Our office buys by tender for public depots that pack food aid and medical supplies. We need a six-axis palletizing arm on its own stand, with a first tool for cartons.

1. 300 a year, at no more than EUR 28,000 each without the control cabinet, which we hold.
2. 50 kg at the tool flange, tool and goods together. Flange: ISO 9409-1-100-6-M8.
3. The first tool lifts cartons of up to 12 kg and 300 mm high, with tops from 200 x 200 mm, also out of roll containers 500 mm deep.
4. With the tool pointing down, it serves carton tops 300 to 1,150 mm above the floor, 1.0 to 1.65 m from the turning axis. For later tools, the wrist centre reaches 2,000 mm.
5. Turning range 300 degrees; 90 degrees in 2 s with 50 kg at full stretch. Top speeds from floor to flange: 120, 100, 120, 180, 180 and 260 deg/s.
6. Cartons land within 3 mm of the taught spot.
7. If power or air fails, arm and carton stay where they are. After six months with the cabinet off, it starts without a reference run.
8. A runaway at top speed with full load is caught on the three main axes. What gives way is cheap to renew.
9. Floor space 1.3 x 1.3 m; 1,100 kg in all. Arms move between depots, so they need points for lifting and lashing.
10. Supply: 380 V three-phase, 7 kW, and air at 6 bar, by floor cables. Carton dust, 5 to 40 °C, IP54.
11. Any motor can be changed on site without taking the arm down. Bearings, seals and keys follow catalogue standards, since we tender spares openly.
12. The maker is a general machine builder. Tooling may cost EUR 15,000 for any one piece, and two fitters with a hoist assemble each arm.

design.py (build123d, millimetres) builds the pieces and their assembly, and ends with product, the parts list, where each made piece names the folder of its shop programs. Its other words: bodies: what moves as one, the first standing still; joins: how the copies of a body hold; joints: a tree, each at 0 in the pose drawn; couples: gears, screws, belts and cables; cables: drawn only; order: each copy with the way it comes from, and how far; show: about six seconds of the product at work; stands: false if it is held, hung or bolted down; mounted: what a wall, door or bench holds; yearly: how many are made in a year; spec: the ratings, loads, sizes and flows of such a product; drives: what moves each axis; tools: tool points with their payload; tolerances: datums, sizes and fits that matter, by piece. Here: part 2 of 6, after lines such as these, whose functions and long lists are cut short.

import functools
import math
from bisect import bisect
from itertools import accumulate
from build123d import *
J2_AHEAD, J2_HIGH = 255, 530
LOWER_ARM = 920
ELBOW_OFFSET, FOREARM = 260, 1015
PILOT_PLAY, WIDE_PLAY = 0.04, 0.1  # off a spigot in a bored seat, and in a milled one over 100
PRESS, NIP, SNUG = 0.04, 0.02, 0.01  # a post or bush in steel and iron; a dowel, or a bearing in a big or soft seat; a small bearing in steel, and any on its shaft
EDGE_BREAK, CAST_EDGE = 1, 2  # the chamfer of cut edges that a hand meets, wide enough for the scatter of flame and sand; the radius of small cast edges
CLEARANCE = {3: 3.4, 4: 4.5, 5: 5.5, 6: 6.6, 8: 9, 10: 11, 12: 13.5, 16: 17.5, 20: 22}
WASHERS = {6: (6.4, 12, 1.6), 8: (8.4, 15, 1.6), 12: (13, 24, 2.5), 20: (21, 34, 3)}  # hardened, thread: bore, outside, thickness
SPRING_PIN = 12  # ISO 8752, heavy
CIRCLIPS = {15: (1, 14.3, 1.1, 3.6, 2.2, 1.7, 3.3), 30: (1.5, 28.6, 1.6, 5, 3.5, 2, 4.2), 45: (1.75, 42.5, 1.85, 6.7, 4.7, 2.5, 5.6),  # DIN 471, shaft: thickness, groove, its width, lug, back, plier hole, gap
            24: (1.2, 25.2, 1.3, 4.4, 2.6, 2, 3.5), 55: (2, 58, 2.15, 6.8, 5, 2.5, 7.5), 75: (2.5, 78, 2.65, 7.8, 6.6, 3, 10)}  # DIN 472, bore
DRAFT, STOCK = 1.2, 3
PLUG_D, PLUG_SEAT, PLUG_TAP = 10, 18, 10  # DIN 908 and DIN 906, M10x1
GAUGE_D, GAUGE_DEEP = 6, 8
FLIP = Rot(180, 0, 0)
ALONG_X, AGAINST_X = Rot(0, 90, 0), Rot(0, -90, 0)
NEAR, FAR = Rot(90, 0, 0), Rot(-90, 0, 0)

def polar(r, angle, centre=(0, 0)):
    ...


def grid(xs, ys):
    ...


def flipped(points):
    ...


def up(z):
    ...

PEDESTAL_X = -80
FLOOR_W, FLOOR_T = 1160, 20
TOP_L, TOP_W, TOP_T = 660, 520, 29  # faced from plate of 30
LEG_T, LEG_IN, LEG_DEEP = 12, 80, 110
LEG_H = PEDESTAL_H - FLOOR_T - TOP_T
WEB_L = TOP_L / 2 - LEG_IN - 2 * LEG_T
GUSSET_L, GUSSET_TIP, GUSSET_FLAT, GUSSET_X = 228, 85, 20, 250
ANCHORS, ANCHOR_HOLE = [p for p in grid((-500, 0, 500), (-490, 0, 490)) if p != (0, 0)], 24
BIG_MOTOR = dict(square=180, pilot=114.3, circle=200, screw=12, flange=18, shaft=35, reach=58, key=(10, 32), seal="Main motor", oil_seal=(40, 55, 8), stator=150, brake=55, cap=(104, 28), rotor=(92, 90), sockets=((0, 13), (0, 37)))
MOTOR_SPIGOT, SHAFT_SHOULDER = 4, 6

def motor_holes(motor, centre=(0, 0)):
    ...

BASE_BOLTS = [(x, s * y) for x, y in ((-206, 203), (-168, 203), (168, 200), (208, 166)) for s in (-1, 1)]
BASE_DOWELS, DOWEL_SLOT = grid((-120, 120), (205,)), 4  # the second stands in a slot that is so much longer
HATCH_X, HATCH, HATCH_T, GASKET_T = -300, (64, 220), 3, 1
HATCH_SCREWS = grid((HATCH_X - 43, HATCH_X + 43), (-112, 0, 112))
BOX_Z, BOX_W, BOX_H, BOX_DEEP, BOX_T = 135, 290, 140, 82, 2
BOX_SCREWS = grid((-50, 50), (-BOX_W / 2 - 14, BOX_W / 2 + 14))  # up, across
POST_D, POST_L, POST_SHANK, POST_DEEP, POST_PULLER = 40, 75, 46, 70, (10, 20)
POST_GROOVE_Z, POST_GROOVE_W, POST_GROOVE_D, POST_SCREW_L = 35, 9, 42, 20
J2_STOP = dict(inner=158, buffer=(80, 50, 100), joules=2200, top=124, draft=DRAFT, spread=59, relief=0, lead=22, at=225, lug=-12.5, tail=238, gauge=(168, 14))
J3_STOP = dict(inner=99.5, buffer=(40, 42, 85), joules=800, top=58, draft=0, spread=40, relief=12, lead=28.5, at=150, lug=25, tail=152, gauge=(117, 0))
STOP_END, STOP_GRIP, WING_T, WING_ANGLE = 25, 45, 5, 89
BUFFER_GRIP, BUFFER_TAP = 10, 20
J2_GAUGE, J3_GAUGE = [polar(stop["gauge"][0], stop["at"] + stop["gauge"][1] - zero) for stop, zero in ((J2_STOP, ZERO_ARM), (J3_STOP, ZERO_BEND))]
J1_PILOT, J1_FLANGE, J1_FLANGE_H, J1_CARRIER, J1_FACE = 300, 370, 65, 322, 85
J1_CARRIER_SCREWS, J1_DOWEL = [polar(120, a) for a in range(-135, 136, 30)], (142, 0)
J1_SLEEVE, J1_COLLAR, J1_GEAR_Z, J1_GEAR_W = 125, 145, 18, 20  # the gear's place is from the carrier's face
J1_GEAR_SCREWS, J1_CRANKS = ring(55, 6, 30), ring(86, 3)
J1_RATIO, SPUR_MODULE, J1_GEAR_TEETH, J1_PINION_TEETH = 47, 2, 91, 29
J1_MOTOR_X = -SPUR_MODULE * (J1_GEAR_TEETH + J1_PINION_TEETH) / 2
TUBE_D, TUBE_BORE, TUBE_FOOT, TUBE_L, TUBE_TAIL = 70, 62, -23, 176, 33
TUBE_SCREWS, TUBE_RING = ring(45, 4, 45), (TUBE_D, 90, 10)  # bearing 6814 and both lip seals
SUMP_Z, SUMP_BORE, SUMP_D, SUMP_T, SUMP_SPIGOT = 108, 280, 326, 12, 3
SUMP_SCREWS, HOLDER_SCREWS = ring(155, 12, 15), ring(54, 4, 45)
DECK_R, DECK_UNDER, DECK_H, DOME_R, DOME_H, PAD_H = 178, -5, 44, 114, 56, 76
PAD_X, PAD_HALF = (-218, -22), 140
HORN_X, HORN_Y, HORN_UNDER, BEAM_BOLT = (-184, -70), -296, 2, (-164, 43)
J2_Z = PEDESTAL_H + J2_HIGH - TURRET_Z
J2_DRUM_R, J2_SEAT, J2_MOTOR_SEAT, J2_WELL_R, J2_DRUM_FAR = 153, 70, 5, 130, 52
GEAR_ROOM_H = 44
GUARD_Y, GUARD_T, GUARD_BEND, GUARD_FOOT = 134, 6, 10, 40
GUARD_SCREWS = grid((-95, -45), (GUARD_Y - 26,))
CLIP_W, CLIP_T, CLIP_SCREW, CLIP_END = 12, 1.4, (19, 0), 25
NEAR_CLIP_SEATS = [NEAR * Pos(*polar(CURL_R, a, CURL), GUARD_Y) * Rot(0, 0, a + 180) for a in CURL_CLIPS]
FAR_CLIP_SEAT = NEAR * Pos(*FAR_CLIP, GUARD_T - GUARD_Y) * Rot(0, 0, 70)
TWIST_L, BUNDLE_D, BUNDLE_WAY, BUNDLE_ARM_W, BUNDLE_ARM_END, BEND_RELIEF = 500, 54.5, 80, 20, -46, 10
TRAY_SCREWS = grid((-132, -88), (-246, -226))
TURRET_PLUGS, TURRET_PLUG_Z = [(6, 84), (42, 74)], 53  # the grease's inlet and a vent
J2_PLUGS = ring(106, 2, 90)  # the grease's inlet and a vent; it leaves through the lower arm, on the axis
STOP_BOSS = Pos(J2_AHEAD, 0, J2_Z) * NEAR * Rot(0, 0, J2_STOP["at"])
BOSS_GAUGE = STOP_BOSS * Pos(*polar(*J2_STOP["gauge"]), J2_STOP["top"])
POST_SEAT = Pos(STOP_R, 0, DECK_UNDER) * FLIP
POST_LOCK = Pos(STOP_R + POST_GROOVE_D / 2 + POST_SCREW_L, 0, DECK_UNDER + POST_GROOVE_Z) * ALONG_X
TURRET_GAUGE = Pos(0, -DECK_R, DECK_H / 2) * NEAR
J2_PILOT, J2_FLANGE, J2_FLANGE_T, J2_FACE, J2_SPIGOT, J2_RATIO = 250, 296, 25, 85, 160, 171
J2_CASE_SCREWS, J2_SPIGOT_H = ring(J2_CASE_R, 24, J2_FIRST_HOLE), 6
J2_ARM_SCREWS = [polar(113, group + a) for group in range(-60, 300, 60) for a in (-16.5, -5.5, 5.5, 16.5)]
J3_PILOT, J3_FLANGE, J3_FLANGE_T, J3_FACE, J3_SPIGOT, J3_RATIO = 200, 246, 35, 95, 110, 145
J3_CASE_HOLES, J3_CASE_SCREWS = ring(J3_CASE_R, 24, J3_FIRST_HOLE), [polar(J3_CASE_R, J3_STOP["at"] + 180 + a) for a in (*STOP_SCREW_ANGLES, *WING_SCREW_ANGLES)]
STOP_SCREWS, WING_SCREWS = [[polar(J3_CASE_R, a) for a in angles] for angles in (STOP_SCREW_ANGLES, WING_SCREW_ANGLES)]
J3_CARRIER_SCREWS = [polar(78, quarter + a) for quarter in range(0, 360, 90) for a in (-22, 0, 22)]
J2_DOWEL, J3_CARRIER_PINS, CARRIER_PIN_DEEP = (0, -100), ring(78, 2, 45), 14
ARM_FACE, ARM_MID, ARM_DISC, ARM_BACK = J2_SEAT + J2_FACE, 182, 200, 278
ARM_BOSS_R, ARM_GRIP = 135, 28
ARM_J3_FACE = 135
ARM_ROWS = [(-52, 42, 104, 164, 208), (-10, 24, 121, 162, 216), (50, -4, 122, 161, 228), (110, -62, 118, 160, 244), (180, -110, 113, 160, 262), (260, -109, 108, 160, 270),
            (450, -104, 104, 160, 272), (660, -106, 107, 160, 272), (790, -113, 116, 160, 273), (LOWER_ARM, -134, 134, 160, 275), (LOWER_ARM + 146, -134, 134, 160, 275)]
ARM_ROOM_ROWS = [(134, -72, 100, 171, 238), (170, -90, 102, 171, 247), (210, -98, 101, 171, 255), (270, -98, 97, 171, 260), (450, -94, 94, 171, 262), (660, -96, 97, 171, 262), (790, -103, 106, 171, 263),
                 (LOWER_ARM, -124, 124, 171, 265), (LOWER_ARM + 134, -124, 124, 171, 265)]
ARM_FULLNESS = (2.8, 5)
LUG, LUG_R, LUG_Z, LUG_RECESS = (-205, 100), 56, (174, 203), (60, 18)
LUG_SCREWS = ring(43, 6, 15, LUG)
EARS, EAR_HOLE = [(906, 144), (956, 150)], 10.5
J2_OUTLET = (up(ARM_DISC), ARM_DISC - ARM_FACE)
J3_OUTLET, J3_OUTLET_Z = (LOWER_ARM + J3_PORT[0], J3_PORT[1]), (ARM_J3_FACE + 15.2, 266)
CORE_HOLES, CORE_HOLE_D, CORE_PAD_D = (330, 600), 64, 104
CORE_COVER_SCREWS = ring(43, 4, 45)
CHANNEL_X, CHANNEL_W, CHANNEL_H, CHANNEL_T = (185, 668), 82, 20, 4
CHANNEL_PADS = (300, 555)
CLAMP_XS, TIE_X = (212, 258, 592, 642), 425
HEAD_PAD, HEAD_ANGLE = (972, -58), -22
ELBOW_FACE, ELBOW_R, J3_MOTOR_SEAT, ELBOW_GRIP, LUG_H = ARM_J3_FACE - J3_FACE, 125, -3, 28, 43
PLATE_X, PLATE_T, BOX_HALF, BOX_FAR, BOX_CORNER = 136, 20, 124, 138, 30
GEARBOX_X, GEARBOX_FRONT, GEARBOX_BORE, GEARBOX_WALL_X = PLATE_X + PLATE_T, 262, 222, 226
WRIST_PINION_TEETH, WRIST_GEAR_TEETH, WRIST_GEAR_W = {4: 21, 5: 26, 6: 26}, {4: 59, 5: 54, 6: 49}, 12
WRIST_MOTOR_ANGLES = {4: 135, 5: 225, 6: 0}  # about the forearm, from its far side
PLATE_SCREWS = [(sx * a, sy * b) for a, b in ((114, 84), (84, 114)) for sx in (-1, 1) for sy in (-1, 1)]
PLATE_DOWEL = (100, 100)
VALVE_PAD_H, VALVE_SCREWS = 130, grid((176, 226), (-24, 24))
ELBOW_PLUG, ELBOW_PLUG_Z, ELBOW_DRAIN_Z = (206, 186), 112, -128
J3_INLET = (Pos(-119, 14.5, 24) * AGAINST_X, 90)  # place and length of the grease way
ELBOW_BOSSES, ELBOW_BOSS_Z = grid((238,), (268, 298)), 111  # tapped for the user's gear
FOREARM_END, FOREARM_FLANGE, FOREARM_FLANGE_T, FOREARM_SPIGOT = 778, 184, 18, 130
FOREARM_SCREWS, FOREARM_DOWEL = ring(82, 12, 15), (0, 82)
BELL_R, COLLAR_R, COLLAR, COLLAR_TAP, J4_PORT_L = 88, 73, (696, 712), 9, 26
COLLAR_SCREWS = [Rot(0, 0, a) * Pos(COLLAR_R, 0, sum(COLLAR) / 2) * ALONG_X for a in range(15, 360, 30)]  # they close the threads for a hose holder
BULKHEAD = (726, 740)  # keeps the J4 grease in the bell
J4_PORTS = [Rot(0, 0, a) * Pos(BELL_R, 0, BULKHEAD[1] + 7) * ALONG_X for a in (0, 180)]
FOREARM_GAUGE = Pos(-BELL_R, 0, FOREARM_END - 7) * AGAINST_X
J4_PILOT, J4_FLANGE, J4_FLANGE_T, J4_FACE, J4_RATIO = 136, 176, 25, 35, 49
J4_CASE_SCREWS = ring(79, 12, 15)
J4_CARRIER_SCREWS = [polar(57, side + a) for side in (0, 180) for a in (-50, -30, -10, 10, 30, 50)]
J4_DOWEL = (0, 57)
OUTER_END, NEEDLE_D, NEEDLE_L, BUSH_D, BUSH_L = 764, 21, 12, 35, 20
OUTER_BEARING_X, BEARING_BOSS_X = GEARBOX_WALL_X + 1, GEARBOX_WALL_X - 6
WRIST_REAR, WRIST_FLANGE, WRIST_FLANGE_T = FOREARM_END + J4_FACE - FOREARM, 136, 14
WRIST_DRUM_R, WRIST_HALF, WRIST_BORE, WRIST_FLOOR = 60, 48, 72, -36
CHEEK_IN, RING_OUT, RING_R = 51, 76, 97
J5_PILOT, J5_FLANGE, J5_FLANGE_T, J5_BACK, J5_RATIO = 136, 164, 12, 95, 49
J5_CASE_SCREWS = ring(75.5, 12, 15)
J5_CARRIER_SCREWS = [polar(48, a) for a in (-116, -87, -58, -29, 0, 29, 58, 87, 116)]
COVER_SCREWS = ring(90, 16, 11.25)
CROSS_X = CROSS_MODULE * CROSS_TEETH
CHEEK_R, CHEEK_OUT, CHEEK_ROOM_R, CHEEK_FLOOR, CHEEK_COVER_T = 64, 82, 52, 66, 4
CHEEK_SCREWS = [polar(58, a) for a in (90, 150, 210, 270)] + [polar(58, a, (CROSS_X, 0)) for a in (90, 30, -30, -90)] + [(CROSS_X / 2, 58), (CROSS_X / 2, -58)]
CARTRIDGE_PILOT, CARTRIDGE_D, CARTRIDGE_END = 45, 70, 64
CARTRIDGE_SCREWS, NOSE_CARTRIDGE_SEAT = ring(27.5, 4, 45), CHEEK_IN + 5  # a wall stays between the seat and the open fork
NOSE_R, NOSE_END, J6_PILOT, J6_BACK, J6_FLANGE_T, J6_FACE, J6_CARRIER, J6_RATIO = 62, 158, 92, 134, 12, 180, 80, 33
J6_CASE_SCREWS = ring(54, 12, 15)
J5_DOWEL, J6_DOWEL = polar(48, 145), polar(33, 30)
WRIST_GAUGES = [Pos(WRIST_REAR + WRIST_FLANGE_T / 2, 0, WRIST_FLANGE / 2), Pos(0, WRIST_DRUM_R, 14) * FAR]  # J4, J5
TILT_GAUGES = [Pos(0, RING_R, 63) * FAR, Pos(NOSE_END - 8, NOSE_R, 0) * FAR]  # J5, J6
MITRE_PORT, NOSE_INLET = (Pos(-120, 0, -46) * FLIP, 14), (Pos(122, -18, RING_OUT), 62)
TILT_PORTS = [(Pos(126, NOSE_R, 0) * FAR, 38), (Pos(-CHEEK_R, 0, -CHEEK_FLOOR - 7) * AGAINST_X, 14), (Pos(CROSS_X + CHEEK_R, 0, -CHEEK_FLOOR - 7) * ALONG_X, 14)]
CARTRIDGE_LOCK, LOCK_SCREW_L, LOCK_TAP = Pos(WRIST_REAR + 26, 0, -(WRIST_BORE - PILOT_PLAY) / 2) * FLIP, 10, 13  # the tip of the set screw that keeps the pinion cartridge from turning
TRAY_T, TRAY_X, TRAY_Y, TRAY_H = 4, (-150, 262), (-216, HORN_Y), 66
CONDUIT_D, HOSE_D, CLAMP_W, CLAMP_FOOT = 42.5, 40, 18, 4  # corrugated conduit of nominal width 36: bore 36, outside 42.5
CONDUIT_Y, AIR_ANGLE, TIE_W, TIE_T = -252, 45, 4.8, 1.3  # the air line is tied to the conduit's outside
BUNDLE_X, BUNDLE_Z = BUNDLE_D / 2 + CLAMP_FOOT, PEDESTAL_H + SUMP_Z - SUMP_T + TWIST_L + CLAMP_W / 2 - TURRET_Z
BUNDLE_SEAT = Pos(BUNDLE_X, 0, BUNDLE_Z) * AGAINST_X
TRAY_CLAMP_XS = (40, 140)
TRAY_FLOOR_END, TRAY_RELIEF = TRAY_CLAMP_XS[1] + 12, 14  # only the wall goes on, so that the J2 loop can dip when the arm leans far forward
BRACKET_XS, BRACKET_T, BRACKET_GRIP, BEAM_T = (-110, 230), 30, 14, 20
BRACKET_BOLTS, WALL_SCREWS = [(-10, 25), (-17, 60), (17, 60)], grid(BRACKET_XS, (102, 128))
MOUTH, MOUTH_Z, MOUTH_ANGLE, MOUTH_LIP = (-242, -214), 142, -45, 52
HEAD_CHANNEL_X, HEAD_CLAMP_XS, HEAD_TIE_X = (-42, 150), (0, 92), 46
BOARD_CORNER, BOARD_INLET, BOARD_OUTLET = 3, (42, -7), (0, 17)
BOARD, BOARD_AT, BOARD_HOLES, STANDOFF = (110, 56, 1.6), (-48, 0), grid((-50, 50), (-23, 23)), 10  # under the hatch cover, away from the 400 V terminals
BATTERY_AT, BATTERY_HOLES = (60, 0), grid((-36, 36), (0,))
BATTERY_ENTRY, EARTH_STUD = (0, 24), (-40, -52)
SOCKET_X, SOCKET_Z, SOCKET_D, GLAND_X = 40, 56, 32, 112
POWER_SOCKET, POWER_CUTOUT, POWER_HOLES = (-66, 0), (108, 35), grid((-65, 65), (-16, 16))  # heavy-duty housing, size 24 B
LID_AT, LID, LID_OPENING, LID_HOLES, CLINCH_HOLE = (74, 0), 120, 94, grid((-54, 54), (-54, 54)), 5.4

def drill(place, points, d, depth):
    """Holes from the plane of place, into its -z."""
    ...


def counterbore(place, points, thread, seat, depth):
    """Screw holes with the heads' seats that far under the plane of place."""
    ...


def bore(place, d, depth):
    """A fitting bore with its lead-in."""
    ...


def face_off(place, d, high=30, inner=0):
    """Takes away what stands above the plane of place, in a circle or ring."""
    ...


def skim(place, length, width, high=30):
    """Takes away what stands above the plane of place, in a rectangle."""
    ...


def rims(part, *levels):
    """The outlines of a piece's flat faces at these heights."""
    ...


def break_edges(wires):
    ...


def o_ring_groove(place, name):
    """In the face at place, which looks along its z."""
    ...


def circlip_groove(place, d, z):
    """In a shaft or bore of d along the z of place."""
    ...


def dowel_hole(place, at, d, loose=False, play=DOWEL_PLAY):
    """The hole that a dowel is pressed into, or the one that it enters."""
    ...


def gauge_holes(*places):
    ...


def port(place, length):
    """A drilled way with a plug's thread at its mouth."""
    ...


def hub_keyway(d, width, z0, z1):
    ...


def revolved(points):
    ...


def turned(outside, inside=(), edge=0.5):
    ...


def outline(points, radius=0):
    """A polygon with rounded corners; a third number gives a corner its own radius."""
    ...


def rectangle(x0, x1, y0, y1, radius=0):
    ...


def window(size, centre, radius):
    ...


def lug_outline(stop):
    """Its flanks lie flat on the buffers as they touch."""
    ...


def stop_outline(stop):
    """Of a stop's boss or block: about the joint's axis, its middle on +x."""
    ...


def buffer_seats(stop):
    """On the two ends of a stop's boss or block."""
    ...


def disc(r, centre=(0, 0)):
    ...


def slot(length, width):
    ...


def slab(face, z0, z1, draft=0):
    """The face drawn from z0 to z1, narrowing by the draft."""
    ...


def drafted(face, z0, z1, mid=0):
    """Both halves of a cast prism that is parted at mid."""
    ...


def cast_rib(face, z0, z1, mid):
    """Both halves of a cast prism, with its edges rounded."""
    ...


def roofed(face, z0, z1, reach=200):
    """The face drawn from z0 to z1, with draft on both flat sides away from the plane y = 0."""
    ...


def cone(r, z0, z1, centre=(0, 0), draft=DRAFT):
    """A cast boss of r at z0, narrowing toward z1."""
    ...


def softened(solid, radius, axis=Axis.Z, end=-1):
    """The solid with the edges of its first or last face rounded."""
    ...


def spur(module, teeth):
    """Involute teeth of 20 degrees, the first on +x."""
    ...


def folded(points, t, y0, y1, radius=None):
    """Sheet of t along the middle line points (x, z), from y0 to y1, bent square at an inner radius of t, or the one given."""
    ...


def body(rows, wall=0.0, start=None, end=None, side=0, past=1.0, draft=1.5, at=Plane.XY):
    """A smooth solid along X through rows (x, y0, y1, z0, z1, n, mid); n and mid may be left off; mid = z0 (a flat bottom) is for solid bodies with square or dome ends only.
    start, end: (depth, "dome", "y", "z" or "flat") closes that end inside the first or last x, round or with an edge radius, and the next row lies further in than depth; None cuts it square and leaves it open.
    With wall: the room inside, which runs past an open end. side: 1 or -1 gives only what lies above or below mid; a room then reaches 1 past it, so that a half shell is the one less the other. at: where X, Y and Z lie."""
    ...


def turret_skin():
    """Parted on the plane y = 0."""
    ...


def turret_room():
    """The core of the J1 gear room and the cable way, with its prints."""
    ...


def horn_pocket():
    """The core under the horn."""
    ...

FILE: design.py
def make_turret():
    with BuildPart() as part:
        add(turret_skin())
        add([turret_room(), horn_pocket()], mode=Mode.SUBTRACT)
        skim(up(DECK_UNDER) * FLIP, 700, 700)
        bore(up(DECK_UNDER) * FLIP, J1_CARRIER, -DECK_UNDER)
        drill(FLIP, flipped(J1_CARRIER_SCREWS), 16, 34)
        dowel_hole(FLIP, J1_DOWEL, 8)
        bore(POST_SEAT, POST_SHANK, POST_DEEP)
        drill(POST_LOCK, [(0, 0)], 8, POST_SCREW_L)
        for seat in buffer_seats(J2_STOP):
            drill(STOP_BOSS * seat * up(1), [(0, 0)], 8, BUFFER_TAP + 1)
        gauge_holes(TURRET_GAUGE, BOSS_GAUGE)
        bore(up(GEAR_ROOM_H) * FLIP, TUBE_D, 60)
        face_off(up(PAD_H), BUNDLE_WAY, BUNDLE_Z - PAD_H)
        skim(Pos(sum(PAD_X) / 2, 0, PAD_H), 210, 600)
        motor = Pos(J1_MOTOR_X, 0, PAD_H)
        bore(motor, BIG_MOTOR["pilot"], MOTOR_SPIGOT + 2)
        drill(motor, [(0, 0)], 66, 24)
        drill(motor, motor_holes(BIG_MOTOR), 12, 28)
        drill(up(PAD_H), GUARD_SCREWS + flipped(GUARD_SCREWS) + TRAY_SCREWS, 8, 18)
        drill(up(TURRET_PLUG_Z + 8), TURRET_PLUGS, PLUG_SEAT, 8)
        drill(up(TURRET_PLUG_Z), TURRET_PLUGS, PLUG_D, 14)
        near = Pos(J2_AHEAD, -J2_SEAT, J2_Z) * NEAR
        face_off(near, 2 * J2_DRUM_R + 6)
        bore(near, J2_PILOT, 37)
        drill(near, J2_CASE_SCREWS, 10, 26)
        horn = Pos(0, HORN_Y, 0) * NEAR
        skim(horn * Pos(sum(HORN_X) / 2, PAD_H / 2), 140, 100)
        drill(horn, REAR_BOLTS + [BEAM_BOLT], 16, 32)
        far = Pos(J2_AHEAD, J2_MOTOR_SEAT, J2_Z) * FAR
        face_off(far, 240, 10)
        bore(far, BIG_MOTOR["pilot"], MOTOR_SPIGOT + 2)
        drill(far, [(0, 0)], 70, 45)
        drill(far, J2_PLUGS, PLUG_D, 45)
        drill(far, motor_holes(BIG_MOTOR), 12, 28)
    return part.part


def arm_rows(rows):
    return [(*row, ARM_FULLNESS, ARM_MID) for row in rows]


@functools.cache
def lower_arm_skin():
    """Parted on the plane z = ARM_MID."""
    top = (LOWER_ARM, 0)
    web = outline([(20, -131), (110, -119), (215, -106), (215, 60), (20, 60)], 5)
    neck = outline([(-60, 60), (-122, 44), (-160, 74), (-190, 70), (-185, 126), (-140, 110), (-75, 108)], 6)
    fin = outline([(1030, -10), (1075, -38), (1118, -116), (1092, -132), (975, -108)], 10)
    ears = outline([(850, 112, 3), (898, 160, 22), (974, 169, 18), (984, 100, 3)])
    with BuildPart() as part:
        add(body(arm_rows(ARM_ROWS), start=(22, "dome"), end=(144, "dome")))
        add([cone(ARM_BOSS_R, ARM_MID, ARM_FACE - STOCK), softened(cone(ARM_BOSS_R, ARM_MID, ARM_DISC), 6)])
        add(cast_rib(web, 163, ARM_DISC - 1, ARM_MID))
        add(cast_rib(neck, LUG_Z[0] + 2, ARM_DISC - 3, ARM_MID))
        add([softened(cone(LUG_R, ARM_MID, LUG_Z[0], LUG), 3, end=0), cone(LUG_R, ARM_MID, LUG_Z[1] + STOCK, LUG)])
        add(cone(ARM_BOSS_R - 6, ARM_MID - 2, ARM_J3_FACE - STOCK, top))
        add(cast_rib(fin, 170, 196, ARM_MID))
        add(cast_rib(ears, 166, 202, ARM_MID))
        add([cone(CORE_PAD_D / 2, 170, ARM_FACE - STOCK, (x, 0)) for x in CORE_HOLES])
        add(softened(slab(lug_outline(J2_STOP), ARM_MID, J2_STOP["top"] - J2_STOP["buffer"][1], DRAFT), CAST_EDGE, end=0))
        add([cone(26, 240, ARM_BACK + STOCK, (x, 0)) for x in CHANNEL_PADS])
        add(Pos(*HEAD_PAD) * Rot(0, 0, HEAD_ANGLE) * slab(slot(84, 36), 200, ARM_BACK + STOCK, DRAFT))
    return part.part


@functools.cache
def lower_arm_room():
    """The cores, with prints through the J3 seat, the two core holes and the pocket in the root."""
    pocket = outline([(-8, 52), (30, 36), (92, -14), (94, 30), (52, 78), (-8, 94)], 12)
    pillar = outline([(165, -17), (251, -2), (234, -80), (195, -80), (157, -54)], 11)  # the core passes all round it
    with BuildPart() as part:
        add([softened(slab(pocket, ARM_FACE - STOCK - 1, 202, 3), 8), slab(pocket, ARM_FACE - STOCK - 1, ARM_FACE - 45, 3)])
        add(body(arm_rows(ARM_ROOM_ROWS), start=(24, "dome"), end=(132, "dome")))
        add(cone(J3_PILOT / 2 - STOCK, ARM_MID - 3, ARM_J3_FACE - 45, (LOWER_ARM, 0)))
        add([cone(CORE_HOLE_D / 2, ARM_MID - 3, ARM_FACE - 45, (x, 0)) for x in CORE_HOLES])
        add(softened(Pos(152, 68) * Rot(0, 0, -10) * slab(slot(104, 48), 174, 220, DRAFT), 10))
        add(slab(pillar, ARM_FACE, ARM_BACK, DRAFT), mode=Mode.SUBTRACT)  # a pillar that leads the stop's load into both walls
        add(cone(16, ARM_BACK, J3_OUTLET_Z[0] - STOCK, J3_OUTLET), mode=Mode.SUBTRACT)
    return part.part


HEAD_SCREWS = [polar(r, HEAD_ANGLE, HEAD_PAD) for r in (-24, 24)]
CHANNEL_SCREWS = grid(CHANNEL_PADS, (-14, 14))


def make_lower_arm():
    with BuildPart() as part:
        add(lower_arm_skin())
        add(lower_arm_room(), mode=Mode.SUBTRACT)
        inner = up(ARM_FACE) * FLIP
        face_off(inner, 2 * ARM_BOSS_R)
        bore(inner, J2_SPIGOT, J2_SPIGOT_H + 0.2)
        o_ring_groove(inner * up(-J2_SPIGOT_H), "J2 port")
        port(*J2_OUTLET)
        dowel_hole(inner, *flipped([J2_DOWEL]), 8)
        drill(up(ARM_BACK), [J2_GAUGE], GAUGE_D, ARM_BACK - ARM_FACE)
        for x in CORE_HOLES:
            face_off(inner * Pos(x, 0), CORE_PAD_D + 4)
            drill(inner * Pos(x, 0), CORE_COVER_SCREWS, 6, 12)
        top = Pos(LOWER_ARM, 0, ARM_J3_FACE) * FLIP
        face_off(top, 2 * ARM_BOSS_R)
        bore(top, J3_PILOT, J3_OUTLET_Z[0] - ARM_J3_FACE)
        drill(top, flipped(J3_CASE_HOLES), 10, 26)
        outlet = Pos(*J3_OUTLET, J3_OUTLET_Z[1])
        face_off(outlet, PLUG_SEAT, 12)
        port(outlet, J3_OUTLET_Z[1] - J3_OUTLET_Z[0])
        counterbore(up(ARM_BACK), J2_ARM_SCREWS, 10, ARM_BACK - ARM_FACE - ARM_GRIP, ARM_BACK - ARM_FACE)
        lug = Pos(*LUG, LUG_Z[1])
        face_off(lug, 2 * LUG_R + 4)
        drill(up(LUG_Z[1]), LUG_SCREWS, 6, 14)
        drill(lug, [(0, 0)], *LUG_RECESS)
        drill(up(ARM_BACK), EARS, EAR_HOLE, ARM_BACK - 160)
        skim(Pos(660, 0, ARM_BACK), 800, 200)
        drill(up(ARM_BACK), CHANNEL_SCREWS + HEAD_SCREWS, 6, 13)
        break_edges(rims(part, ARM_J3_FACE, ARM_FACE, LUG_Z[1], ARM_BACK))
    return part.part


GEARBOX = Pos(0, ELBOW_OFFSET) * ALONG_X  # z along the forearm, x to its far side
NECK = [(40, -98, 40), (208, 22, 80), (238, 100, 80), (244, 190, 5), (162, 190, 2), (162, 124, 12), (0, 118, 5)]
# The neck flares into the gear room's thick corners and side walls. Rows: height over J3, front, rear, far side, near side
HAUNCH = [(56, 204, 160, -40, 30), (84, 222, 146, -54, 42), (108, 230, 142, -72, 60), (126, 232, 154, -96, 84), (140, 228, 158, -116, 104), (160, 214, 158, -124, 111), (184, 200, 162, -120, 108)]


@functools.cache
def elbow_skin():
    """Parted on the plane z = 0."""
    o = ELBOW_OFFSET
    rows = [(GEARBOX_X - 7, o - 126, o + 126, -140, 126, 7, 0), (GEARBOX_X + 24, o - 125, o + 125, -137, 125, 6, 0), (GEARBOX_X + 54, o - 122, o + 122, -128, 122, 4, 0),
            (GEARBOX_X + 84, o - 107, o + 107, -109, 107, 2.4, 0), (GEARBOX_FRONT + 7, o - 97, o + 97, -96, 96, 2, 0)]
    with BuildPart() as part:
        add(body(rows, draft=DRAFT))
        x0, x1 = GEARBOX_X - 5.5, GEARBOX_FRONT + 5.5
        add(NEAR * slab(outline([(x0, 0), (x0 + 3, -150), (x1 - 3, -150), (x1, 0), (x1 - 3, 150), (x0 + 3, 150)]), -2 * o, 0), mode=Mode.INTERSECT)  # draft on the end faces
        add([cone(ELBOW_R, 0, ELBOW_FACE - 1), cone(J3_PILOT / 2, 0, ELBOW_FACE + STOCK), cone(ELBOW_R, 0, J3_MOTOR_SEAT - STOCK)])
        add([softened(slab(outline(NECK), 0, ELBOW_FACE - 2, DRAFT), 2), slab(outline(NECK), 0, -2, DRAFT)])
        add(softened(slab(outline([(128, 10), (196, 30), (232, 100), (238, 190), (164, 190), (164, 124), (128, 118)], 8), 0, -50, DRAFT), 6, end=0))
        add(body([(y, -front, -rear, far, near, 3.2, 0) for y, front, rear, far, near in HAUNCH], at=Plane(Rot(0, 0, 90))))
        add(drafted(rectangle(GEARBOX_X + 6, 244, o + 90, o + VALVE_PAD_H + STOCK + 1, 6), -40, 40))
        add([cone(20, 70, ELBOW_PLUG_Z + STOCK, ELBOW_PLUG, 4), cone(20, -70, ELBOW_DRAIN_Z - STOCK, ELBOW_PLUG, 4), slab(lug_outline(J3_STOP), ELBOW_FACE - 10, ELBOW_FACE + LUG_H, DRAFT)])
        add([cone(14, 80, ELBOW_BOSS_Z + STOCK, at, 4) for at in ELBOW_BOSSES])
        add(softened(slab(outline([(142, 30), (186, 44), (208, 84), (210, 120), (174, 120), (172, 76), (142, 76)], 10), -100, -2, DRAFT), 4), mode=Mode.SUBTRACT)
    return part.part


@functools.cache
def elbow_room():
    """The core of the wrist gear room, with its prints."""
    r = GEARBOX_BORE / 2 - STOCK
    return GEARBOX * revolved([(0, GEARBOX_X - 30), (r, GEARBOX_X - 30), (r, GEARBOX_X + 5), (r + 4, GEARBOX_X + 9), (r + 4, 211), (r - 14, GEARBOX_WALL_X), (52, GEARBOX_WALL_X + 1),
                               (48, BEARING_BOSS_X - 2), (28, BEARING_BOSS_X - 2), (27, GEARBOX_FRONT + 40), (0, GEARBOX_FRONT + 40)])


def make_elbow_housing():
    with BuildPart() as part:
        add(elbow_skin())
        add(elbow_room(), mode=Mode.SUBTRACT)
        near, far = up(ELBOW_FACE), up(J3_MOTOR_SEAT) * FLIP
        face_off(near, J3_PILOT + 2, 10)
        bore(near, J3_SPIGOT, 7)
        drill(near, J3_CARRIER_PINS, SPRING_PIN, CARRIER_PIN_DEEP)
        drill(near, [J3_GAUGE], GAUGE_D, 50)
        face_off(J3_INLET[0], PLUG_SEAT, 8)
        port(*J3_INLET)
        face_off(far, 2 * ELBOW_R + 2, 10)
        bore(far, BIG_MOTOR["pilot"], MOTOR_SPIGOT + 2)
        drill(far, [(0, 0)], 70, 50)
        drill(far, motor_holes(BIG_MOTOR), 12, 30)
        drill(far, J3_CARRIER_SCREWS, WASHERS[12][1] + 1, ELBOW_FACE - J3_MOTOR_SEAT - ELBOW_GRIP)
        drill(far, J3_CARRIER_SCREWS, CLEARANCE[12], 50)
        rear, front = GEARBOX * up(GEARBOX_X) * FLIP, GEARBOX * up(GEARBOX_FRONT)
        skim(rear * Pos(0, -20), 300, 296, 10)
        bore(rear, GEARBOX_BORE, 12)
        drill(rear, PLATE_SCREWS, 8, 20)
        dowel_hole(rear, *flipped([PLATE_DOWEL]), 8)
        boss = GEARBOX * up(BEARING_BOSS_X) * FLIP
        face_off(boss, 104, 5)
        bore(boss, 75 - NIP, OUTER_BEARING_X + 16 - BEARING_BOSS_X)  # bearing 6009
        circlip_groove(GEARBOX, 75, OUTER_BEARING_X - CIRCLIPS[75][0])
        face_off(front, 210, 10)
        bore(front, FOREARM_SPIGOT, 6)
        drill(front, [(0, 0)], 62, 40)  # lip seal
        drill(front, FOREARM_SCREWS, 8, 22)
        dowel_hole(front, FOREARM_DOWEL, 6)
        drill(up(ELBOW_BOSS_Z + 10), ELBOW_BOSSES, 26, 10)
        drill(up(ELBOW_BOSS_Z), ELBOW_BOSSES, 8, 15)
        pad = Pos(0, ELBOW_OFFSET + VALVE_PAD_H) * FAR
        skim(pad * Pos(205, 0), 110, 100, 10)
        drill(pad, VALVE_SCREWS, 6, 14)
        face_off(Pos(*ELBOW_PLUG, ELBOW_PLUG_Z), 38, 20)
        drill(up(ELBOW_PLUG_Z), [ELBOW_PLUG], PLUG_D, 36)
        face_off(Pos(*ELBOW_PLUG, ELBOW_DRAIN_Z) * FLIP, 38, 20)
        drill(Pos(*ELBOW_PLUG, ELBOW_DRAIN_Z) * FLIP, [(0, 0)], PLUG_D, 52)
    return part.part


FOREARM_ROOT_R = 72


@functools.cache
def forearm_skin():
    """About z, in stations from J3; parted on the plane y = 0."""
    z0, z1, flange = GEARBOX_FRONT, FOREARM_END, FOREARM_FLANGE / 2
    with BuildPart() as part:
        with BuildSketch(Plane.XZ):
            with BuildLine():
                Polyline((COLLAR_R, COLLAR[1]), (COLLAR_R, COLLAR[0]), (67, COLLAR[0] - 3), (67, 436), (71, 424), (FOREARM_ROOT_R, z0 + 34), (FOREARM_ROOT_R + 3, z0 + 23), (flange, z0 + 21),
                         (flange, z0 - 1.5), (0, z0 - 11), (0, z1 + 11), (BELL_R, z1 + 1.5), (BELL_R, 764))
                Spline((BELL_R, 764), (83, 734), (COLLAR_R, COLLAR[1]), tangents=((0, -1), (-0.5, -1)))
            make_face()
        revolve(axis=Axis.Z)
        add([place * revolved([(0, -14), (16, -14), (12, 1), (0, 1.6)]) for place in J4_PORTS])
    return part.part


@functools.cache
def forearm_room():
    """The core follows the step in the tube, and the wall grows from there toward the flange that feeds it."""
    z0, z1 = GEARBOX_FRONT - 60, FOREARM_END + 60
    return revolved([(0, z0), (54, z0), (55, 290), (60, 320), (62, 424), (58, 436), (58, 700), (62, BULKHEAD[0] - 6), (56, BULKHEAD[0]), (35, BULKHEAD[0]),
                     (35, BULKHEAD[1]), (62, BULKHEAD[1]), (65, BULKHEAD[1] + 3), (65, z1), (0, z1)])


def make_forearm():
    with BuildPart() as part:
        add(forearm_skin())
        add(forearm_room(), mode=Mode.SUBTRACT)
        rear, front = up(GEARBOX_FRONT) * FLIP, up(FOREARM_END)
        face_off(rear, 200, inner=FOREARM_SPIGOT - WIDE_PLAY)
        face_off(up(GEARBOX_FRONT + FOREARM_FLANGE_T), 200, 10, 2 * FOREARM_ROOT_R + 5)
        drill(rear, FOREARM_SCREWS, CLEARANCE[8], FOREARM_FLANGE_T)
        face_off(front, 200)
        bore(front, J4_PILOT, 27)
        drill(front, J4_CASE_SCREWS, 8, 20)
        dowel_hole(rear, *flipped([FOREARM_DOWEL]), 6, loose=True)
        bore(up(BULKHEAD[1]), 80, 9)  # lip seal
        for place in J4_PORTS:
            port(place, J4_PORT_L)
        for place in COLLAR_SCREWS:
            drill(place, [(0, 0)], 5, COLLAR_TAP)
        gauge_holes(FOREARM_GAUGE)
    return part.part


WRIST_NECK_R = 50


@functools.cache
def wrist_body_skin():
    """Parted on the plane z = 0."""
    x0, flange = WRIST_REAR, WRIST_FLANGE / 2
    rows = [(x0 + 10, -48, 48, -48, 48, 2, 0), (-165, -48, 48, -47, 47, 2.6, 0), (-120, -45, 45, -46, 46, 3.2, 0), (-80, -42, 42, -45, 45, 3.2, 0), (-30, -42, 42, -45, 45, 3.2, 0)]
    rib = outline([(x0 + 27, -68, 6), (x0 + 27, 68, 6), (-140, 66, 25), (-112, 36, 2), (-112, -36, 2), (-140, -66, 25)])
    with BuildPart() as part:
        add(body(rows, draft=DRAFT))
        add(ALONG_X * revolved([(0, x0 - 8), (flange, x0 - 1.5), (flange, x0 + WRIST_FLANGE_T + 1.5), (0, x0 + WRIST_FLANGE_T + 8)]))
        add([cone(WRIST_DRUM_R, 0, s * (WRIST_HALF + STOCK)) for s in (-1, 1)])
        add([softened(half, 5, end=end) for half, end in zip(drafted(rib, -24, 24), (0, -1))])
    return part.part

@functools.cache
def wrist_body_room():
    """The core of the neck and the mitre room, with its prints."""
    with BuildPart() as part:
        add(ALONG_X * turned([(66, WRIST_REAR - 45, WRIST_REAR + 32), (66, 71, WRIST_REAR + 32, WRIST_REAR + 38), (71, WRIST_REAR + 38, -10)], edge=0))
        add(cone(WRIST_BORE / 2 - 2, WRIST_FLOOR + 2, WRIST_HALF + 35, draft=0.5))
    return part.part


def make_wrist_body():
    with BuildPart() as part:
        add(wrist_body_skin())
        add(wrist_body_room(), mode=Mode.SUBTRACT)
        rear = Pos(WRIST_REAR, 0, 0) * AGAINST_X
        face_off(rear, 150)
        drill(rear, [(0, 0)], 80, 5)
        bore(rear * up(-5), WRIST_BORE, 33)
        face_off(Pos(WRIST_REAR + WRIST_FLANGE_T, 0, 0) * ALONG_X, 150, 10, 2 * WRIST_NECK_R + 2)
        drill(rear, J4_CARRIER_SCREWS, CLEARANCE[6], WRIST_FLANGE_T)
        near, far = up(WRIST_HALF), up(-WRIST_HALF) * FLIP
        face_off(near, 130)
        bore(near, WRIST_BORE, WRIST_HALF - WRIST_FLOOR)
        drill(near, J5_CARRIER_SCREWS, 8, 22)
        face_off(far, 130)
        bore(far, CARTRIDGE_PILOT, WRIST_HALF + WRIST_FLOOR)
        drill(far, CARTRIDGE_SCREWS, 5, WRIST_HALF + WRIST_FLOOR)
        o_ring_groove(far, "Cartridge")
        dowel_hole(rear, J4_DOWEL, 6)
        dowel_hole(near, J5_DOWEL, 8)
        port(*MITRE_PORT)
        drill(CARTRIDGE_LOCK * up(LOCK_TAP), [(0, 0)], 4, LOCK_TAP + 1)
        gauge_holes(*WRIST_GAUGES)
    return part.part


@functools.cache
def tilt_housing_skin():
    """Parted on the plane y = 0."""
    with BuildSketch() as near:
        Circle(RING_R)
        add(outline([(30, -88), (128, -50), (138, -30), (140, 0, 0), (138, 30), (128, 50), (30, 88)], 8))
    nose = [(0, 63.5), (20, 65), (35, 74), (47, 87), (56, 102), (NOSE_R, 120), (NOSE_R, NOSE_END + 2), (0, NOSE_END + 8)]
    with BuildPart() as bullet:
        with BuildSketch(Plane.XZ):
            with BuildLine():
                Spline(*nose[1:6], tangents=((1, 0.2), (0, 1)))
                Polyline(*nose[5:], *nose[:2])
            make_face()
        revolve(axis=Axis.Z)
    with BuildPart() as part:
        add(roofed(near.face(), CHEEK_IN, RING_OUT + STOCK + 2))
        add(roofed(slot(CROSS_X + 2 * CHEEK_R, 2 * CHEEK_R).moved(Pos(CROSS_X / 2, 0)), -CHEEK_OUT - STOCK - 1, -CHEEK_IN))
        add(ALONG_X * bullet.part)
        add(slab(outline([(66, -14), (74, -30), (100, -42), (134, -36), (136, 0), (134, 36), (100, 42), (74, 30), (66, 14), (64, 0)], 6), -CHEEK_IN - 8, CHEEK_IN + 8))
    return part.part


@functools.cache
def tilt_housing_rooms():
    """The cores of the nose and the ring, with their prints."""
    return [ALONG_X * turned([(44, 56, 74, 84), (56, 84, J6_BACK + 2), (J6_PILOT - 6, J6_BACK + 2, NOSE_END + 75)], edge=0), cone(J5_PILOT / 2 - 8, RING_OUT + 45, CHEEK_IN - 2)]


def make_tilt_housing():
    with BuildPart() as part:
        add(tilt_housing_skin())
        add(tilt_housing_rooms(), mode=Mode.SUBTRACT)
        near, far, nose = up(RING_OUT), up(-CHEEK_OUT) * FLIP, Pos(NOSE_END, 0, 0) * ALONG_X
        skim(near, 320, 220)
        bore(near, J5_PILOT, RING_OUT - CHEEK_IN + 1)
        drill(near, J5_CASE_SCREWS, 6, 16)
        drill(near, COVER_SCREWS, 5, 16)
        o_ring_groove(near, "Wrist cover")
        skim(far, 400, 200)
        add(slab(slot(CROSS_X + 2 * CHEEK_ROOM_R, 2 * CHEEK_ROOM_R).moved(Pos(CROSS_X / 2, 0)), -CHEEK_OUT, -CHEEK_FLOOR), mode=Mode.SUBTRACT)
        drill(far, CHEEK_SCREWS, 4, 12)
        floor = up(-CHEEK_FLOOR) * FLIP
        bore(floor, 90, 11)  # lip seal
        drill(floor, [(0, 0)], CARTRIDGE_D + 6, CHEEK_FLOOR - CHEEK_IN)
        drill(floor, [(CROSS_X, 0)], CARTRIDGE_D + 2, CHEEK_FLOOR - NOSE_CARTRIDGE_SEAT)
        seat = Pos(CROSS_X, 0, -NOSE_CARTRIDGE_SEAT) * FLIP
        bore(seat, CARTRIDGE_PILOT, NOSE_CARTRIDGE_SEAT - 14)
        drill(seat, CARTRIDGE_SCREWS, 5, 14)
        face_off(nose, 130, 10)
        bore(nose, J6_PILOT, NOSE_END - J6_BACK + 1)
        drill(nose, J6_CASE_SCREWS, 5, 16)
        for way in (NOSE_INLET, *TILT_PORTS):
            port(*way)
        gauge_holes(*TILT_GAUGES)
    return part.part


# ================================================================ pedestal
def plate(face, t, holes=()):
    """A cut plate on z = 0; holes: (points, d)."""
    with BuildPart() as part:
        extrude(face, t, dir=(0, 0, 1))
        for points, d in holes:
            drill(up(t), points, d, t)
    return part.part


def on_pedestal(points):
    return [(x - PEDESTAL_X, y) for x, y in points]


def floor_outline():
    return window((FLOOR_W, FLOOR_W), (0, 0), 25)


def top_outline():
    return window((TOP_L, TOP_W), (0, 0), 4)


def make_floor_plate():
    with BuildPart() as part:
        add(plate(floor_outline(), FLOOR_T, [(ANCHORS, ANCHOR_HOLE)]))
        break_edges(rims(part, FLOOR_T))
    return part.part


def make_top_plate():
    with BuildPart() as part:
        add(plate(top_outline(), TOP_T, [(on_pedestal(BASE_BOLTS), 20), (on_pedestal(BASE_DOWELS), 16 - NIP)]))
        break_edges(rims(part, 0, TOP_T))
    return part.part


def make_leg_web():
    return plate(rectangle(-WEB_L / 2, WEB_L / 2, 0, LEG_H), LEG_T)


def make_leg_flange():
    return plate(rectangle(-LEG_DEEP / 2, LEG_DEEP / 2, 0, LEG_H), LEG_T)


def make_gusset():
    return plate(outline([(0, 0), (GUSSET_L, 0), (GUSSET_L, GUSSET_TIP), (GUSSET_FLAT, LEG_H), (0, LEG_H)]), LEG_T)


# ================================================================ base fittings
def shifted(points, by):
    return [(x + by[0], y + by[1]) for x, y in points]


HATCH_STANDOFFS = shifted(BOARD_HOLES, BOARD_AT) + shifted(BATTERY_HOLES, BATTERY_AT)
ON_HATCH = Pos(HATCH_X, 0, HATCH_T) * Rot(0, 0, 90)
POWER_SCREWS, LID_SCREWS = shifted(POWER_HOLES, POWER_SOCKET), shifted(LID_HOLES, LID_AT)


def hatch_outline():
    return window((102, 242), (HATCH_X, 0), 8)


def make_hatch_cover():
    """The battery's lid: the cell and its board come out with it, on their lead."""
    with BuildPart() as part:
        add(plate(hatch_outline(), HATCH_T, [(HATCH_SCREWS, CLEARANCE[6])]))
        drill(ON_HATCH, HATCH_STANDOFFS, 4.2, HATCH_T)
    return part.part


def make_hatch_gasket():
    return plate(hatch_outline() - window(HATCH, (HATCH_X, 0), 12), GASKET_T, [(HATCH_SCREWS, CLEARANCE[6])])


def make_box_lid():
    return plate(window((LID, LID), LID_AT, 6), BOX_T, [(LID_SCREWS, CLEARANCE[4])])


def make_lid_gasket():
    return plate(window((LID, LID), LID_AT, 6) - window((LID_OPENING, LID_OPENING), LID_AT, 8), GASKET_T, [(LID_SCREWS, CLEARANCE[4])])


def make_connector_box():
    """Open toward the base at z = 0, y up."""
    # The corners and the joint to the base are closed with sealant, which isn't drawn
    t, x, y, z = BOX_T, (BOX_W - BOX_T) / 2, (BOX_H - BOX_T) / 2, BOX_DEEP - BOX_T / 2
    with BuildPart() as part:
        add(folded([(-x - 26, t / 2), (-x, t / 2), (-x, z), (x, z), (x, t / 2), (x + 26, t / 2)], t, -y + 2 * t, y - 2 * t))
        add(Rot(0, 0, 90) * folded([(-y, 1), (-y, z), (y, z), (y, 1)], t, -x + 2 * t, x - 2 * t))
        drill(up(t), [(b, a) for a, b in BOX_SCREWS], CLEARANCE[6], t)
        drill(up(BOX_DEEP), POWER_SCREWS + LID_SCREWS, CLINCH_HOLE, t)
        drill(up(BOX_DEEP), [EARTH_STUD], 6, t)
        add([slab(face, BOX_DEEP - t, BOX_DEEP) for face in (window(POWER_CUTOUT, POWER_SOCKET, 3), window((LID_OPENING, LID_OPENING), LID_AT, 8))], mode=Mode.SUBTRACT)
        drill(Pos(0, -BOX_H / 2, 0) * NEAR, [(SOCKET_X, SOCKET_Z)], SOCKET_D + 0.5, t)
        drill(Pos(0, BOX_H / 2, 0) * FAR, [(GLAND_X, -SOCKET_Z)], 16.5, t)
    return part.part


def make_battery_board():
    """Feeds the six encoders from the battery while the cabinet is off."""
    return plate(rectangle(-BOARD[0] / 2, BOARD[0] / 2, -BOARD[1] / 2, BOARD[1] / 2, BOARD_CORNER), BOARD[2], [(BOARD_HOLES, 3.2)])


# ================================================================ J1 gearing
TUBE_TRACK, TUBE_FREE = (3 - TUBE_TAIL, TUBE_L - 29), TUBE_D - PILOT_PLAY  # hardened and ground under the lip seals and the bearing
CABLE_TUBE = dict(outside=[(TUBE_D - 2, TUBE_D, -TUBE_TAIL, TUBE_TRACK[0]), (TUBE_D, TUBE_TRACK[0], -8), (106, -8, 0), (TUBE_D, 0, TUBE_TRACK[1]),
                           (TUBE_D, TUBE_FREE, TUBE_TRACK[1], TUBE_TRACK[1] + 3), (TUBE_FREE, TUBE_TRACK[1] + 3, TUBE_L)], inside=[(TUBE_BORE, -TUBE_TAIL, TUBE_L)], edge=1)
TUBE_GROOVE, TUBE_GROOVE_D = J1_FACE - TUBE_FOOT + GEAR_ROOM_H + 4.5, TUBE_D - 4


def make_cable_tube():
    with BuildPart() as part:
        add(turned(**CABLE_TUBE))
        face_off(up(TUBE_GROOVE - 1.575), TUBE_D + 2, 3.15, TUBE_GROOVE_D)
        drill(up(0), TUBE_SCREWS, CLEARANCE[6], 8)
    return part.part


def make_sump_cover():
    """Closes the base under the J1 reducer; z from its joint face."""
    with BuildPart() as part:
        add(turned([(SUMP_D, -SUMP_T, 0), (SUMP_BORE - WIDE_PLAY, 0, SUMP_SPIGOT)], [(TUBE_D + 4, -SUMP_T, SUMP_SPIGOT)], 0))
        bore(up(SUMP_SPIGOT), *TUBE_RING[1:])
        o_ring_groove(up(0), "Sump")
        drill(up(0), SUMP_SCREWS, CLEARANCE[6], SUMP_T)
        drill(up(-SUMP_T) * FLIP, HOLDER_SCREWS, 5, 10)
    return part.part


def tip_d(module, teeth):
    return module * (teeth + 2)


def gear(blank, module, teeth, z0, z1, key=None):
    """A turned blank with teeth from z0 to z1, and a keyway through its bore."""
    with BuildPart() as part:
        add(turned(**blank))
        add(slab(disc(tip_d(module, teeth)) - spur(module, teeth), z0, z1), mode=Mode.SUBTRACT)
        if key:
            hub_keyway(min(blank["inside"])[0], key, blank["outside"][0][1], blank["outside"][-1][2])
    return part.part


def toothed(module, teeth):
    return tip_d(module, teeth) - 0.02


CENTRE_GEAR = dict(outside=[(toothed(SPUR_MODULE, J1_GEAR_TEETH), 0, J1_GEAR_W)], inside=[(J1_SLEEVE, 0, 3), (TUBE_D + 12, 3, J1_GEAR_W - 10), (TUBE_RING[1] - NIP, J1_GEAR_W - 10, J1_GEAR_W)], edge=0.3)
J1_PINION_Z = (PAD_H - J1_GEAR_Z - J1_GEAR_W - 1, PAD_H - J1_GEAR_Z + 1)
J1_PINION = dict(outside=[(52, SHAFT_SHOULDER, J1_PINION_Z[0]), (toothed(SPUR_MODULE, J1_PINION_TEETH), *J1_PINION_Z)], inside=[(BIG_MOTOR["shaft"], SHAFT_SHOULDER, J1_PINION_Z[1])], edge=0.3)


def make_centre_gear():
    with BuildPart() as part:
        add(gear(CENTRE_GEAR, SPUR_MODULE, J1_GEAR_TEETH, 0, J1_GEAR_W))
        counterbore(up(J1_GEAR_W), J1_GEAR_SCREWS, 6, 7, J1_GEAR_W)
    return part.part


def make_j1_pinion():
    return gear(J1_PINION, SPUR_MODULE, J1_PINION_TEETH, *J1_PINION_Z, key=10)


# ================================================================ hard stops
STOP_POST = dict(outside=[(POST_SHANK - WIDE_PLAY, -POST_DEEP, 0), (POST_SHANK - WIDE_PLAY, POST_D, 0, 5), (POST_D, 5, POST_L)], edge=1.5)


def make_stop_post():
    """It bends below its thicker shank, which so stays free in its seat."""
    with BuildPart() as part:
        add(turned(**STOP_POST))
        face_off(up(-POST_GROOVE_Z - POST_GROOVE_W / 2), POST_SHANK + 2, POST_GROOVE_W, POST_GROOVE_D)
        drill(up(POST_L), [(0, 0)], *POST_PULLER)
    return part.part


def wing_outline():
    """The J3 stop block's foot, on the reducer's flange."""
    with BuildSketch() as sketch:
        add(disc(J3_FLANGE / 2) - disc(J3_STOP["inner"]))
        add(outline([(0, 0), *[polar(J3_FLANGE, a) for a in (-WING_ANGLE, 0, WING_ANGLE)]]), mode=Mode.INTERSECT)
        fillet(sketch.vertices().group_by(Axis.X)[0] + sketch.vertices().group_by(Axis.X)[1], 3)
        add(stop_outline(J3_STOP))
        fillet([v for v in sketch.vertices() if v.X > J3_STOP["inner"] and math.isclose(math.hypot(v.X, v.Y), J3_FLANGE / 2)], 11)
    return sketch.face()


def make_j3_stop_block():
    top = J3_STOP["top"]
    with BuildPart() as part:
        extrude(stop_outline(J3_STOP), top)
        extrude(wing_outline(), WING_T)
        counterbore(up(top), STOP_SCREWS, 10, top - STOP_GRIP, top)
        drill(up(WING_T), WING_SCREWS, CLEARANCE[10], WING_T)
        for seat in buffer_seats(J3_STOP):
            drill(seat, [(0, 0)], 8, BUFFER_TAP)
        gauge_holes(Pos(*polar(*J3_STOP["gauge"]), top))
    return part.part


def make_stop_buffer(stop):
    """Its screw bears on a steel plate that is cast into its foot; drawn as one piece"""
    width, high, length = stop["buffer"]
    with BuildPart() as part:
        add(softened(slab(window((width, high), (0, 0), 4), 0, length), 2))
        counterbore(up(length), [(0, 0)], 8, length - BUFFER_GRIP, length)
    return part.part


# ================================================================ turret dress
GUARD_LOW = PAD_H + GUARD_T + GUARD_BEND + 2


def guard(side, wall, clips):
    """An upright sheet with the outline wall (x, z), on a foot on the motor pad, tapped for its cable clips."""
    t = GUARD_T
    with BuildPart() as part:
        add(Rot(0, 0, 90) * folded([(side * (GUARD_Y - GUARD_FOOT), PAD_H + t / 2), (side * (GUARD_Y - t / 2), PAD_H + t / 2), (side * (GUARD_Y - t / 2), PAD_H + 24)], t, 30, 110, GUARD_BEND))
        add(NEAR * slab(outline([(-110, GUARD_LOW, 0), (-30, GUARD_LOW, 0), *wall], 8), -side * GUARD_Y, -side * (GUARD_Y - t)))
        drill(up(PAD_H + t), [(x, side * y) for x, y in GUARD_SCREWS], CLEARANCE[8], t)
        for seat in clips:
            drill(seat, [CLIP_SCREW], 5, t)
    return part.part


def make_near_guard():
    return guard(-1, [(102, GUARD_LOW), (102, 208), (-62, 304), (-110, 290)], NEAR_CLIP_SEATS)


def make_far_guard():
    """An arm is bent in from its peak, for the clamp of the J1 bundle."""
    t, top, under = GUARD_T, BUNDLE_Z + BUNDLE_ARM_W / 2, BUNDLE_Z - BUNDLE_ARM_W / 2
    x, y, root = BUNDLE_X + t / 2, GUARD_Y - t / 2, BUNDLE_X + t + GUARD_BEND
    relief = [(root + BEND_RELIEF, z, 4) for z in (under, under - BEND_RELIEF)]
    with BuildPart() as part:
        add(guard(1, [(90, GUARD_LOW), (90, top), (root, top, 0), (root, under, 0), *relief, (34, under - BEND_RELIEF), (-110, 254)], [FAR_CLIP_SEAT]))
        add(FAR * folded([(root + t / 2, y), (x, y), (x, BUNDLE_ARM_END)], t, -top, -under, GUARD_BEND))
        fillet(part.edges().filter_by(Axis.X).group_by(Axis.Y)[0], 4)
        drill(BUNDLE_SEAT, clamp_holes((0,), BUNDLE_D), 4, t)
    return part.part


def clamp_holes(xs, d, y=0):
    return grid(xs, (y - d / 2 - 9, y + d / 2 + 9))


def make_conduit_tray():
    t, wall = TRAY_T, TRAY_Y[1] + TRAY_T / 2
    with BuildPart() as part:
        add(Rot(0, 0, 90) * folded([(TRAY_Y[0], PAD_H + t / 2), (wall, PAD_H + t / 2), (wall, PAD_H + TRAY_H)], t, -TRAY_X[1], -TRAY_X[0]))
        add(NEAR * slab(rectangle(-72, 8, PAD_H + 22, PAD_H + 200, 6), -TRAY_Y[1] - 10, -TRAY_Y[1] + 1), mode=Mode.SUBTRACT)
        add(NEAR * slab(rectangle(TRAY_FLOOR_END, TRAY_X[1] + 10, PAD_H - 10, PAD_H + TRAY_RELIEF, t), -TRAY_Y[0] - 1, -TRAY_Y[1] + 1), mode=Mode.SUBTRACT)
        drill(up(PAD_H + t), TRAY_SCREWS, CLEARANCE[8], t)
        drill(up(PAD_H + t), clamp_holes(TRAY_CLAMP_XS, CONDUIT_D, CONDUIT_Y), 4, t)
        drill(Pos(0, TRAY_Y[1], 0) * NEAR, WALL_SCREWS, CLEARANCE[8], t)
    return part.part


REAR_BOLTS, FRONT_BOLTS = [shifted(BRACKET_BOLTS, (x, 0)) for x in BRACKET_XS]


def tray_beam_blank():
    """Bolted to the turret's horn; it carries the tray and the front transport bracket."""
    rear, front = BRACKET_XS
    shape = outline([(HORN_X[0], 8), (rear + 10, 8), (rear + 32, 46), (rear + 60, 54), (front - 60, 54), (front - 32, 46), (front - 28, 8), (front + 10, 8), (front + 34, 50), (front + 34, 140),
                     (front - 32, 140), (front - 32, PAD_H + 22), (rear + 32, PAD_H + 22), (rear + 32, 140), (rear - 32, 140), (rear - 32, PAD_H), (HORN_X[0], PAD_H)], 6)
    return plate(shape, BEAM_T, [(REAR_BOLTS + [BEAM_BOLT], CLEARANCE[16]), (FRONT_BOLTS, 16), (WALL_SCREWS, 8)])


def make_tray_beam():
    with BuildPart() as part:
        add(tray_beam_blank())
        break_edges(rims(part, 0, BEAM_T))
    return part.part


def make_transport_bracket():
    """The olive block at each end of the conduit tray, with the horn that the robot is lashed by."""
    shape = outline([(-28, 6, 8), (10, 6, 8), (14, 38, 6), (35, 46, 4), (35, 140, 4), (15, 146, 4), (15, 220, 12), (-13, 220, 12), (-13, 146, 4), (-35, 140, 4), (-35, 46, 6)])
    with BuildPart() as part:
        extrude(shape, BRACKET_T)
        counterbore(up(BRACKET_T), BRACKET_BOLTS, 16, BRACKET_T - BRACKET_GRIP, BRACKET_T)
    return part.part


MOUTH_SEAT = Pos(*MOUTH, MOUTH_Z) * Rot(0, 0, MOUTH_ANGLE)


def make_mouth_bracket():
    """Holds the conduit's mouth, behind the tray."""
    t, foot, shelf = TRAY_T, PAD_H + 1.5 * TRAY_T, MOUTH_Z - TRAY_T / 2
    with BuildPart() as part:
        add(folded([(TRAY_SCREWS[0][0] + 14, foot), (MOUTH[0] + 42, foot), (MOUTH[0] + 42, shelf), (MOUTH[0] - 34, shelf)], t, MOUTH[1] - 44, MOUTH[1] + 34))
        add(folded([(MOUTH[0], shelf), (MOUTH[0] - 44, shelf), (MOUTH[0] - 44, MOUTH_Z + MOUTH_LIP)], t, MOUTH[1] - 44, MOUTH[1]))
        drill(up(foot + t / 2), TRAY_SCREWS[:2], CLEARANCE[8], t)
        drill(MOUTH_SEAT, clamp_holes((0,), CONDUIT_D), 4, t)
    return part.part


# ================================================================ lower arm dress
def make_lug_cover():
    return plate(disc(LUG_R - 4, LUG), 3, [(LUG_SCREWS, CLEARANCE[6])])


def make_core_cover():
    """Closes a core hole on the arm's inner side."""
    return plate(disc(CORE_PAD_D / 2 - 1), 3, [(CORE_COVER_SCREWS, CLEARANCE[6])])


def channel(xs, screws, clamps):
    t, half = CHANNEL_T, (CHANNEL_W - CHANNEL_T) / 2 + 3
    with BuildPart() as part:
        add(Rot(0, 0, 90) * folded([(-half, CHANNEL_H), (-half, t / 2), (half, t / 2), (half, CHANNEL_H)], t, -xs[1], -xs[0]))
        drill(up(t), screws, CLEARANCE[6], t)
        drill(up(t), clamp_holes(clamps, CONDUIT_D), 4, t)
    return part.part


def make_arm_channel():
    with BuildPart() as part:
        add(channel(CHANNEL_X, CHANNEL_SCREWS, CLAMP_XS))
        break_edges(rims(part, CHANNEL_H))
    return part.part


def make_head_channel():
    return channel(HEAD_CHANNEL_X, [(-24, 0), (24, 0)], HEAD_CLAMP_XS)


# ================================================================ wrist drive in the elbow and the forearm
WRIST_MOTOR_AT = {axis: polar(SPUR_MODULE * (WRIST_PINION_TEETH[axis] + WRIST_GEAR_TEETH[axis]) / 2, angle) for axis, angle in WRIST_MOTOR_ANGLES.items()}
PLATE_FRONT, PLATE_EDGE = GEARBOX_X + 9, GEARBOX.inverse() * Pos(0, ELBOW_OFFSET, BOX_HALF)
NEEDLE_SEAT = NEEDLE_D - 0.03  # R6, for a needle bearing HK1512 in light alloy
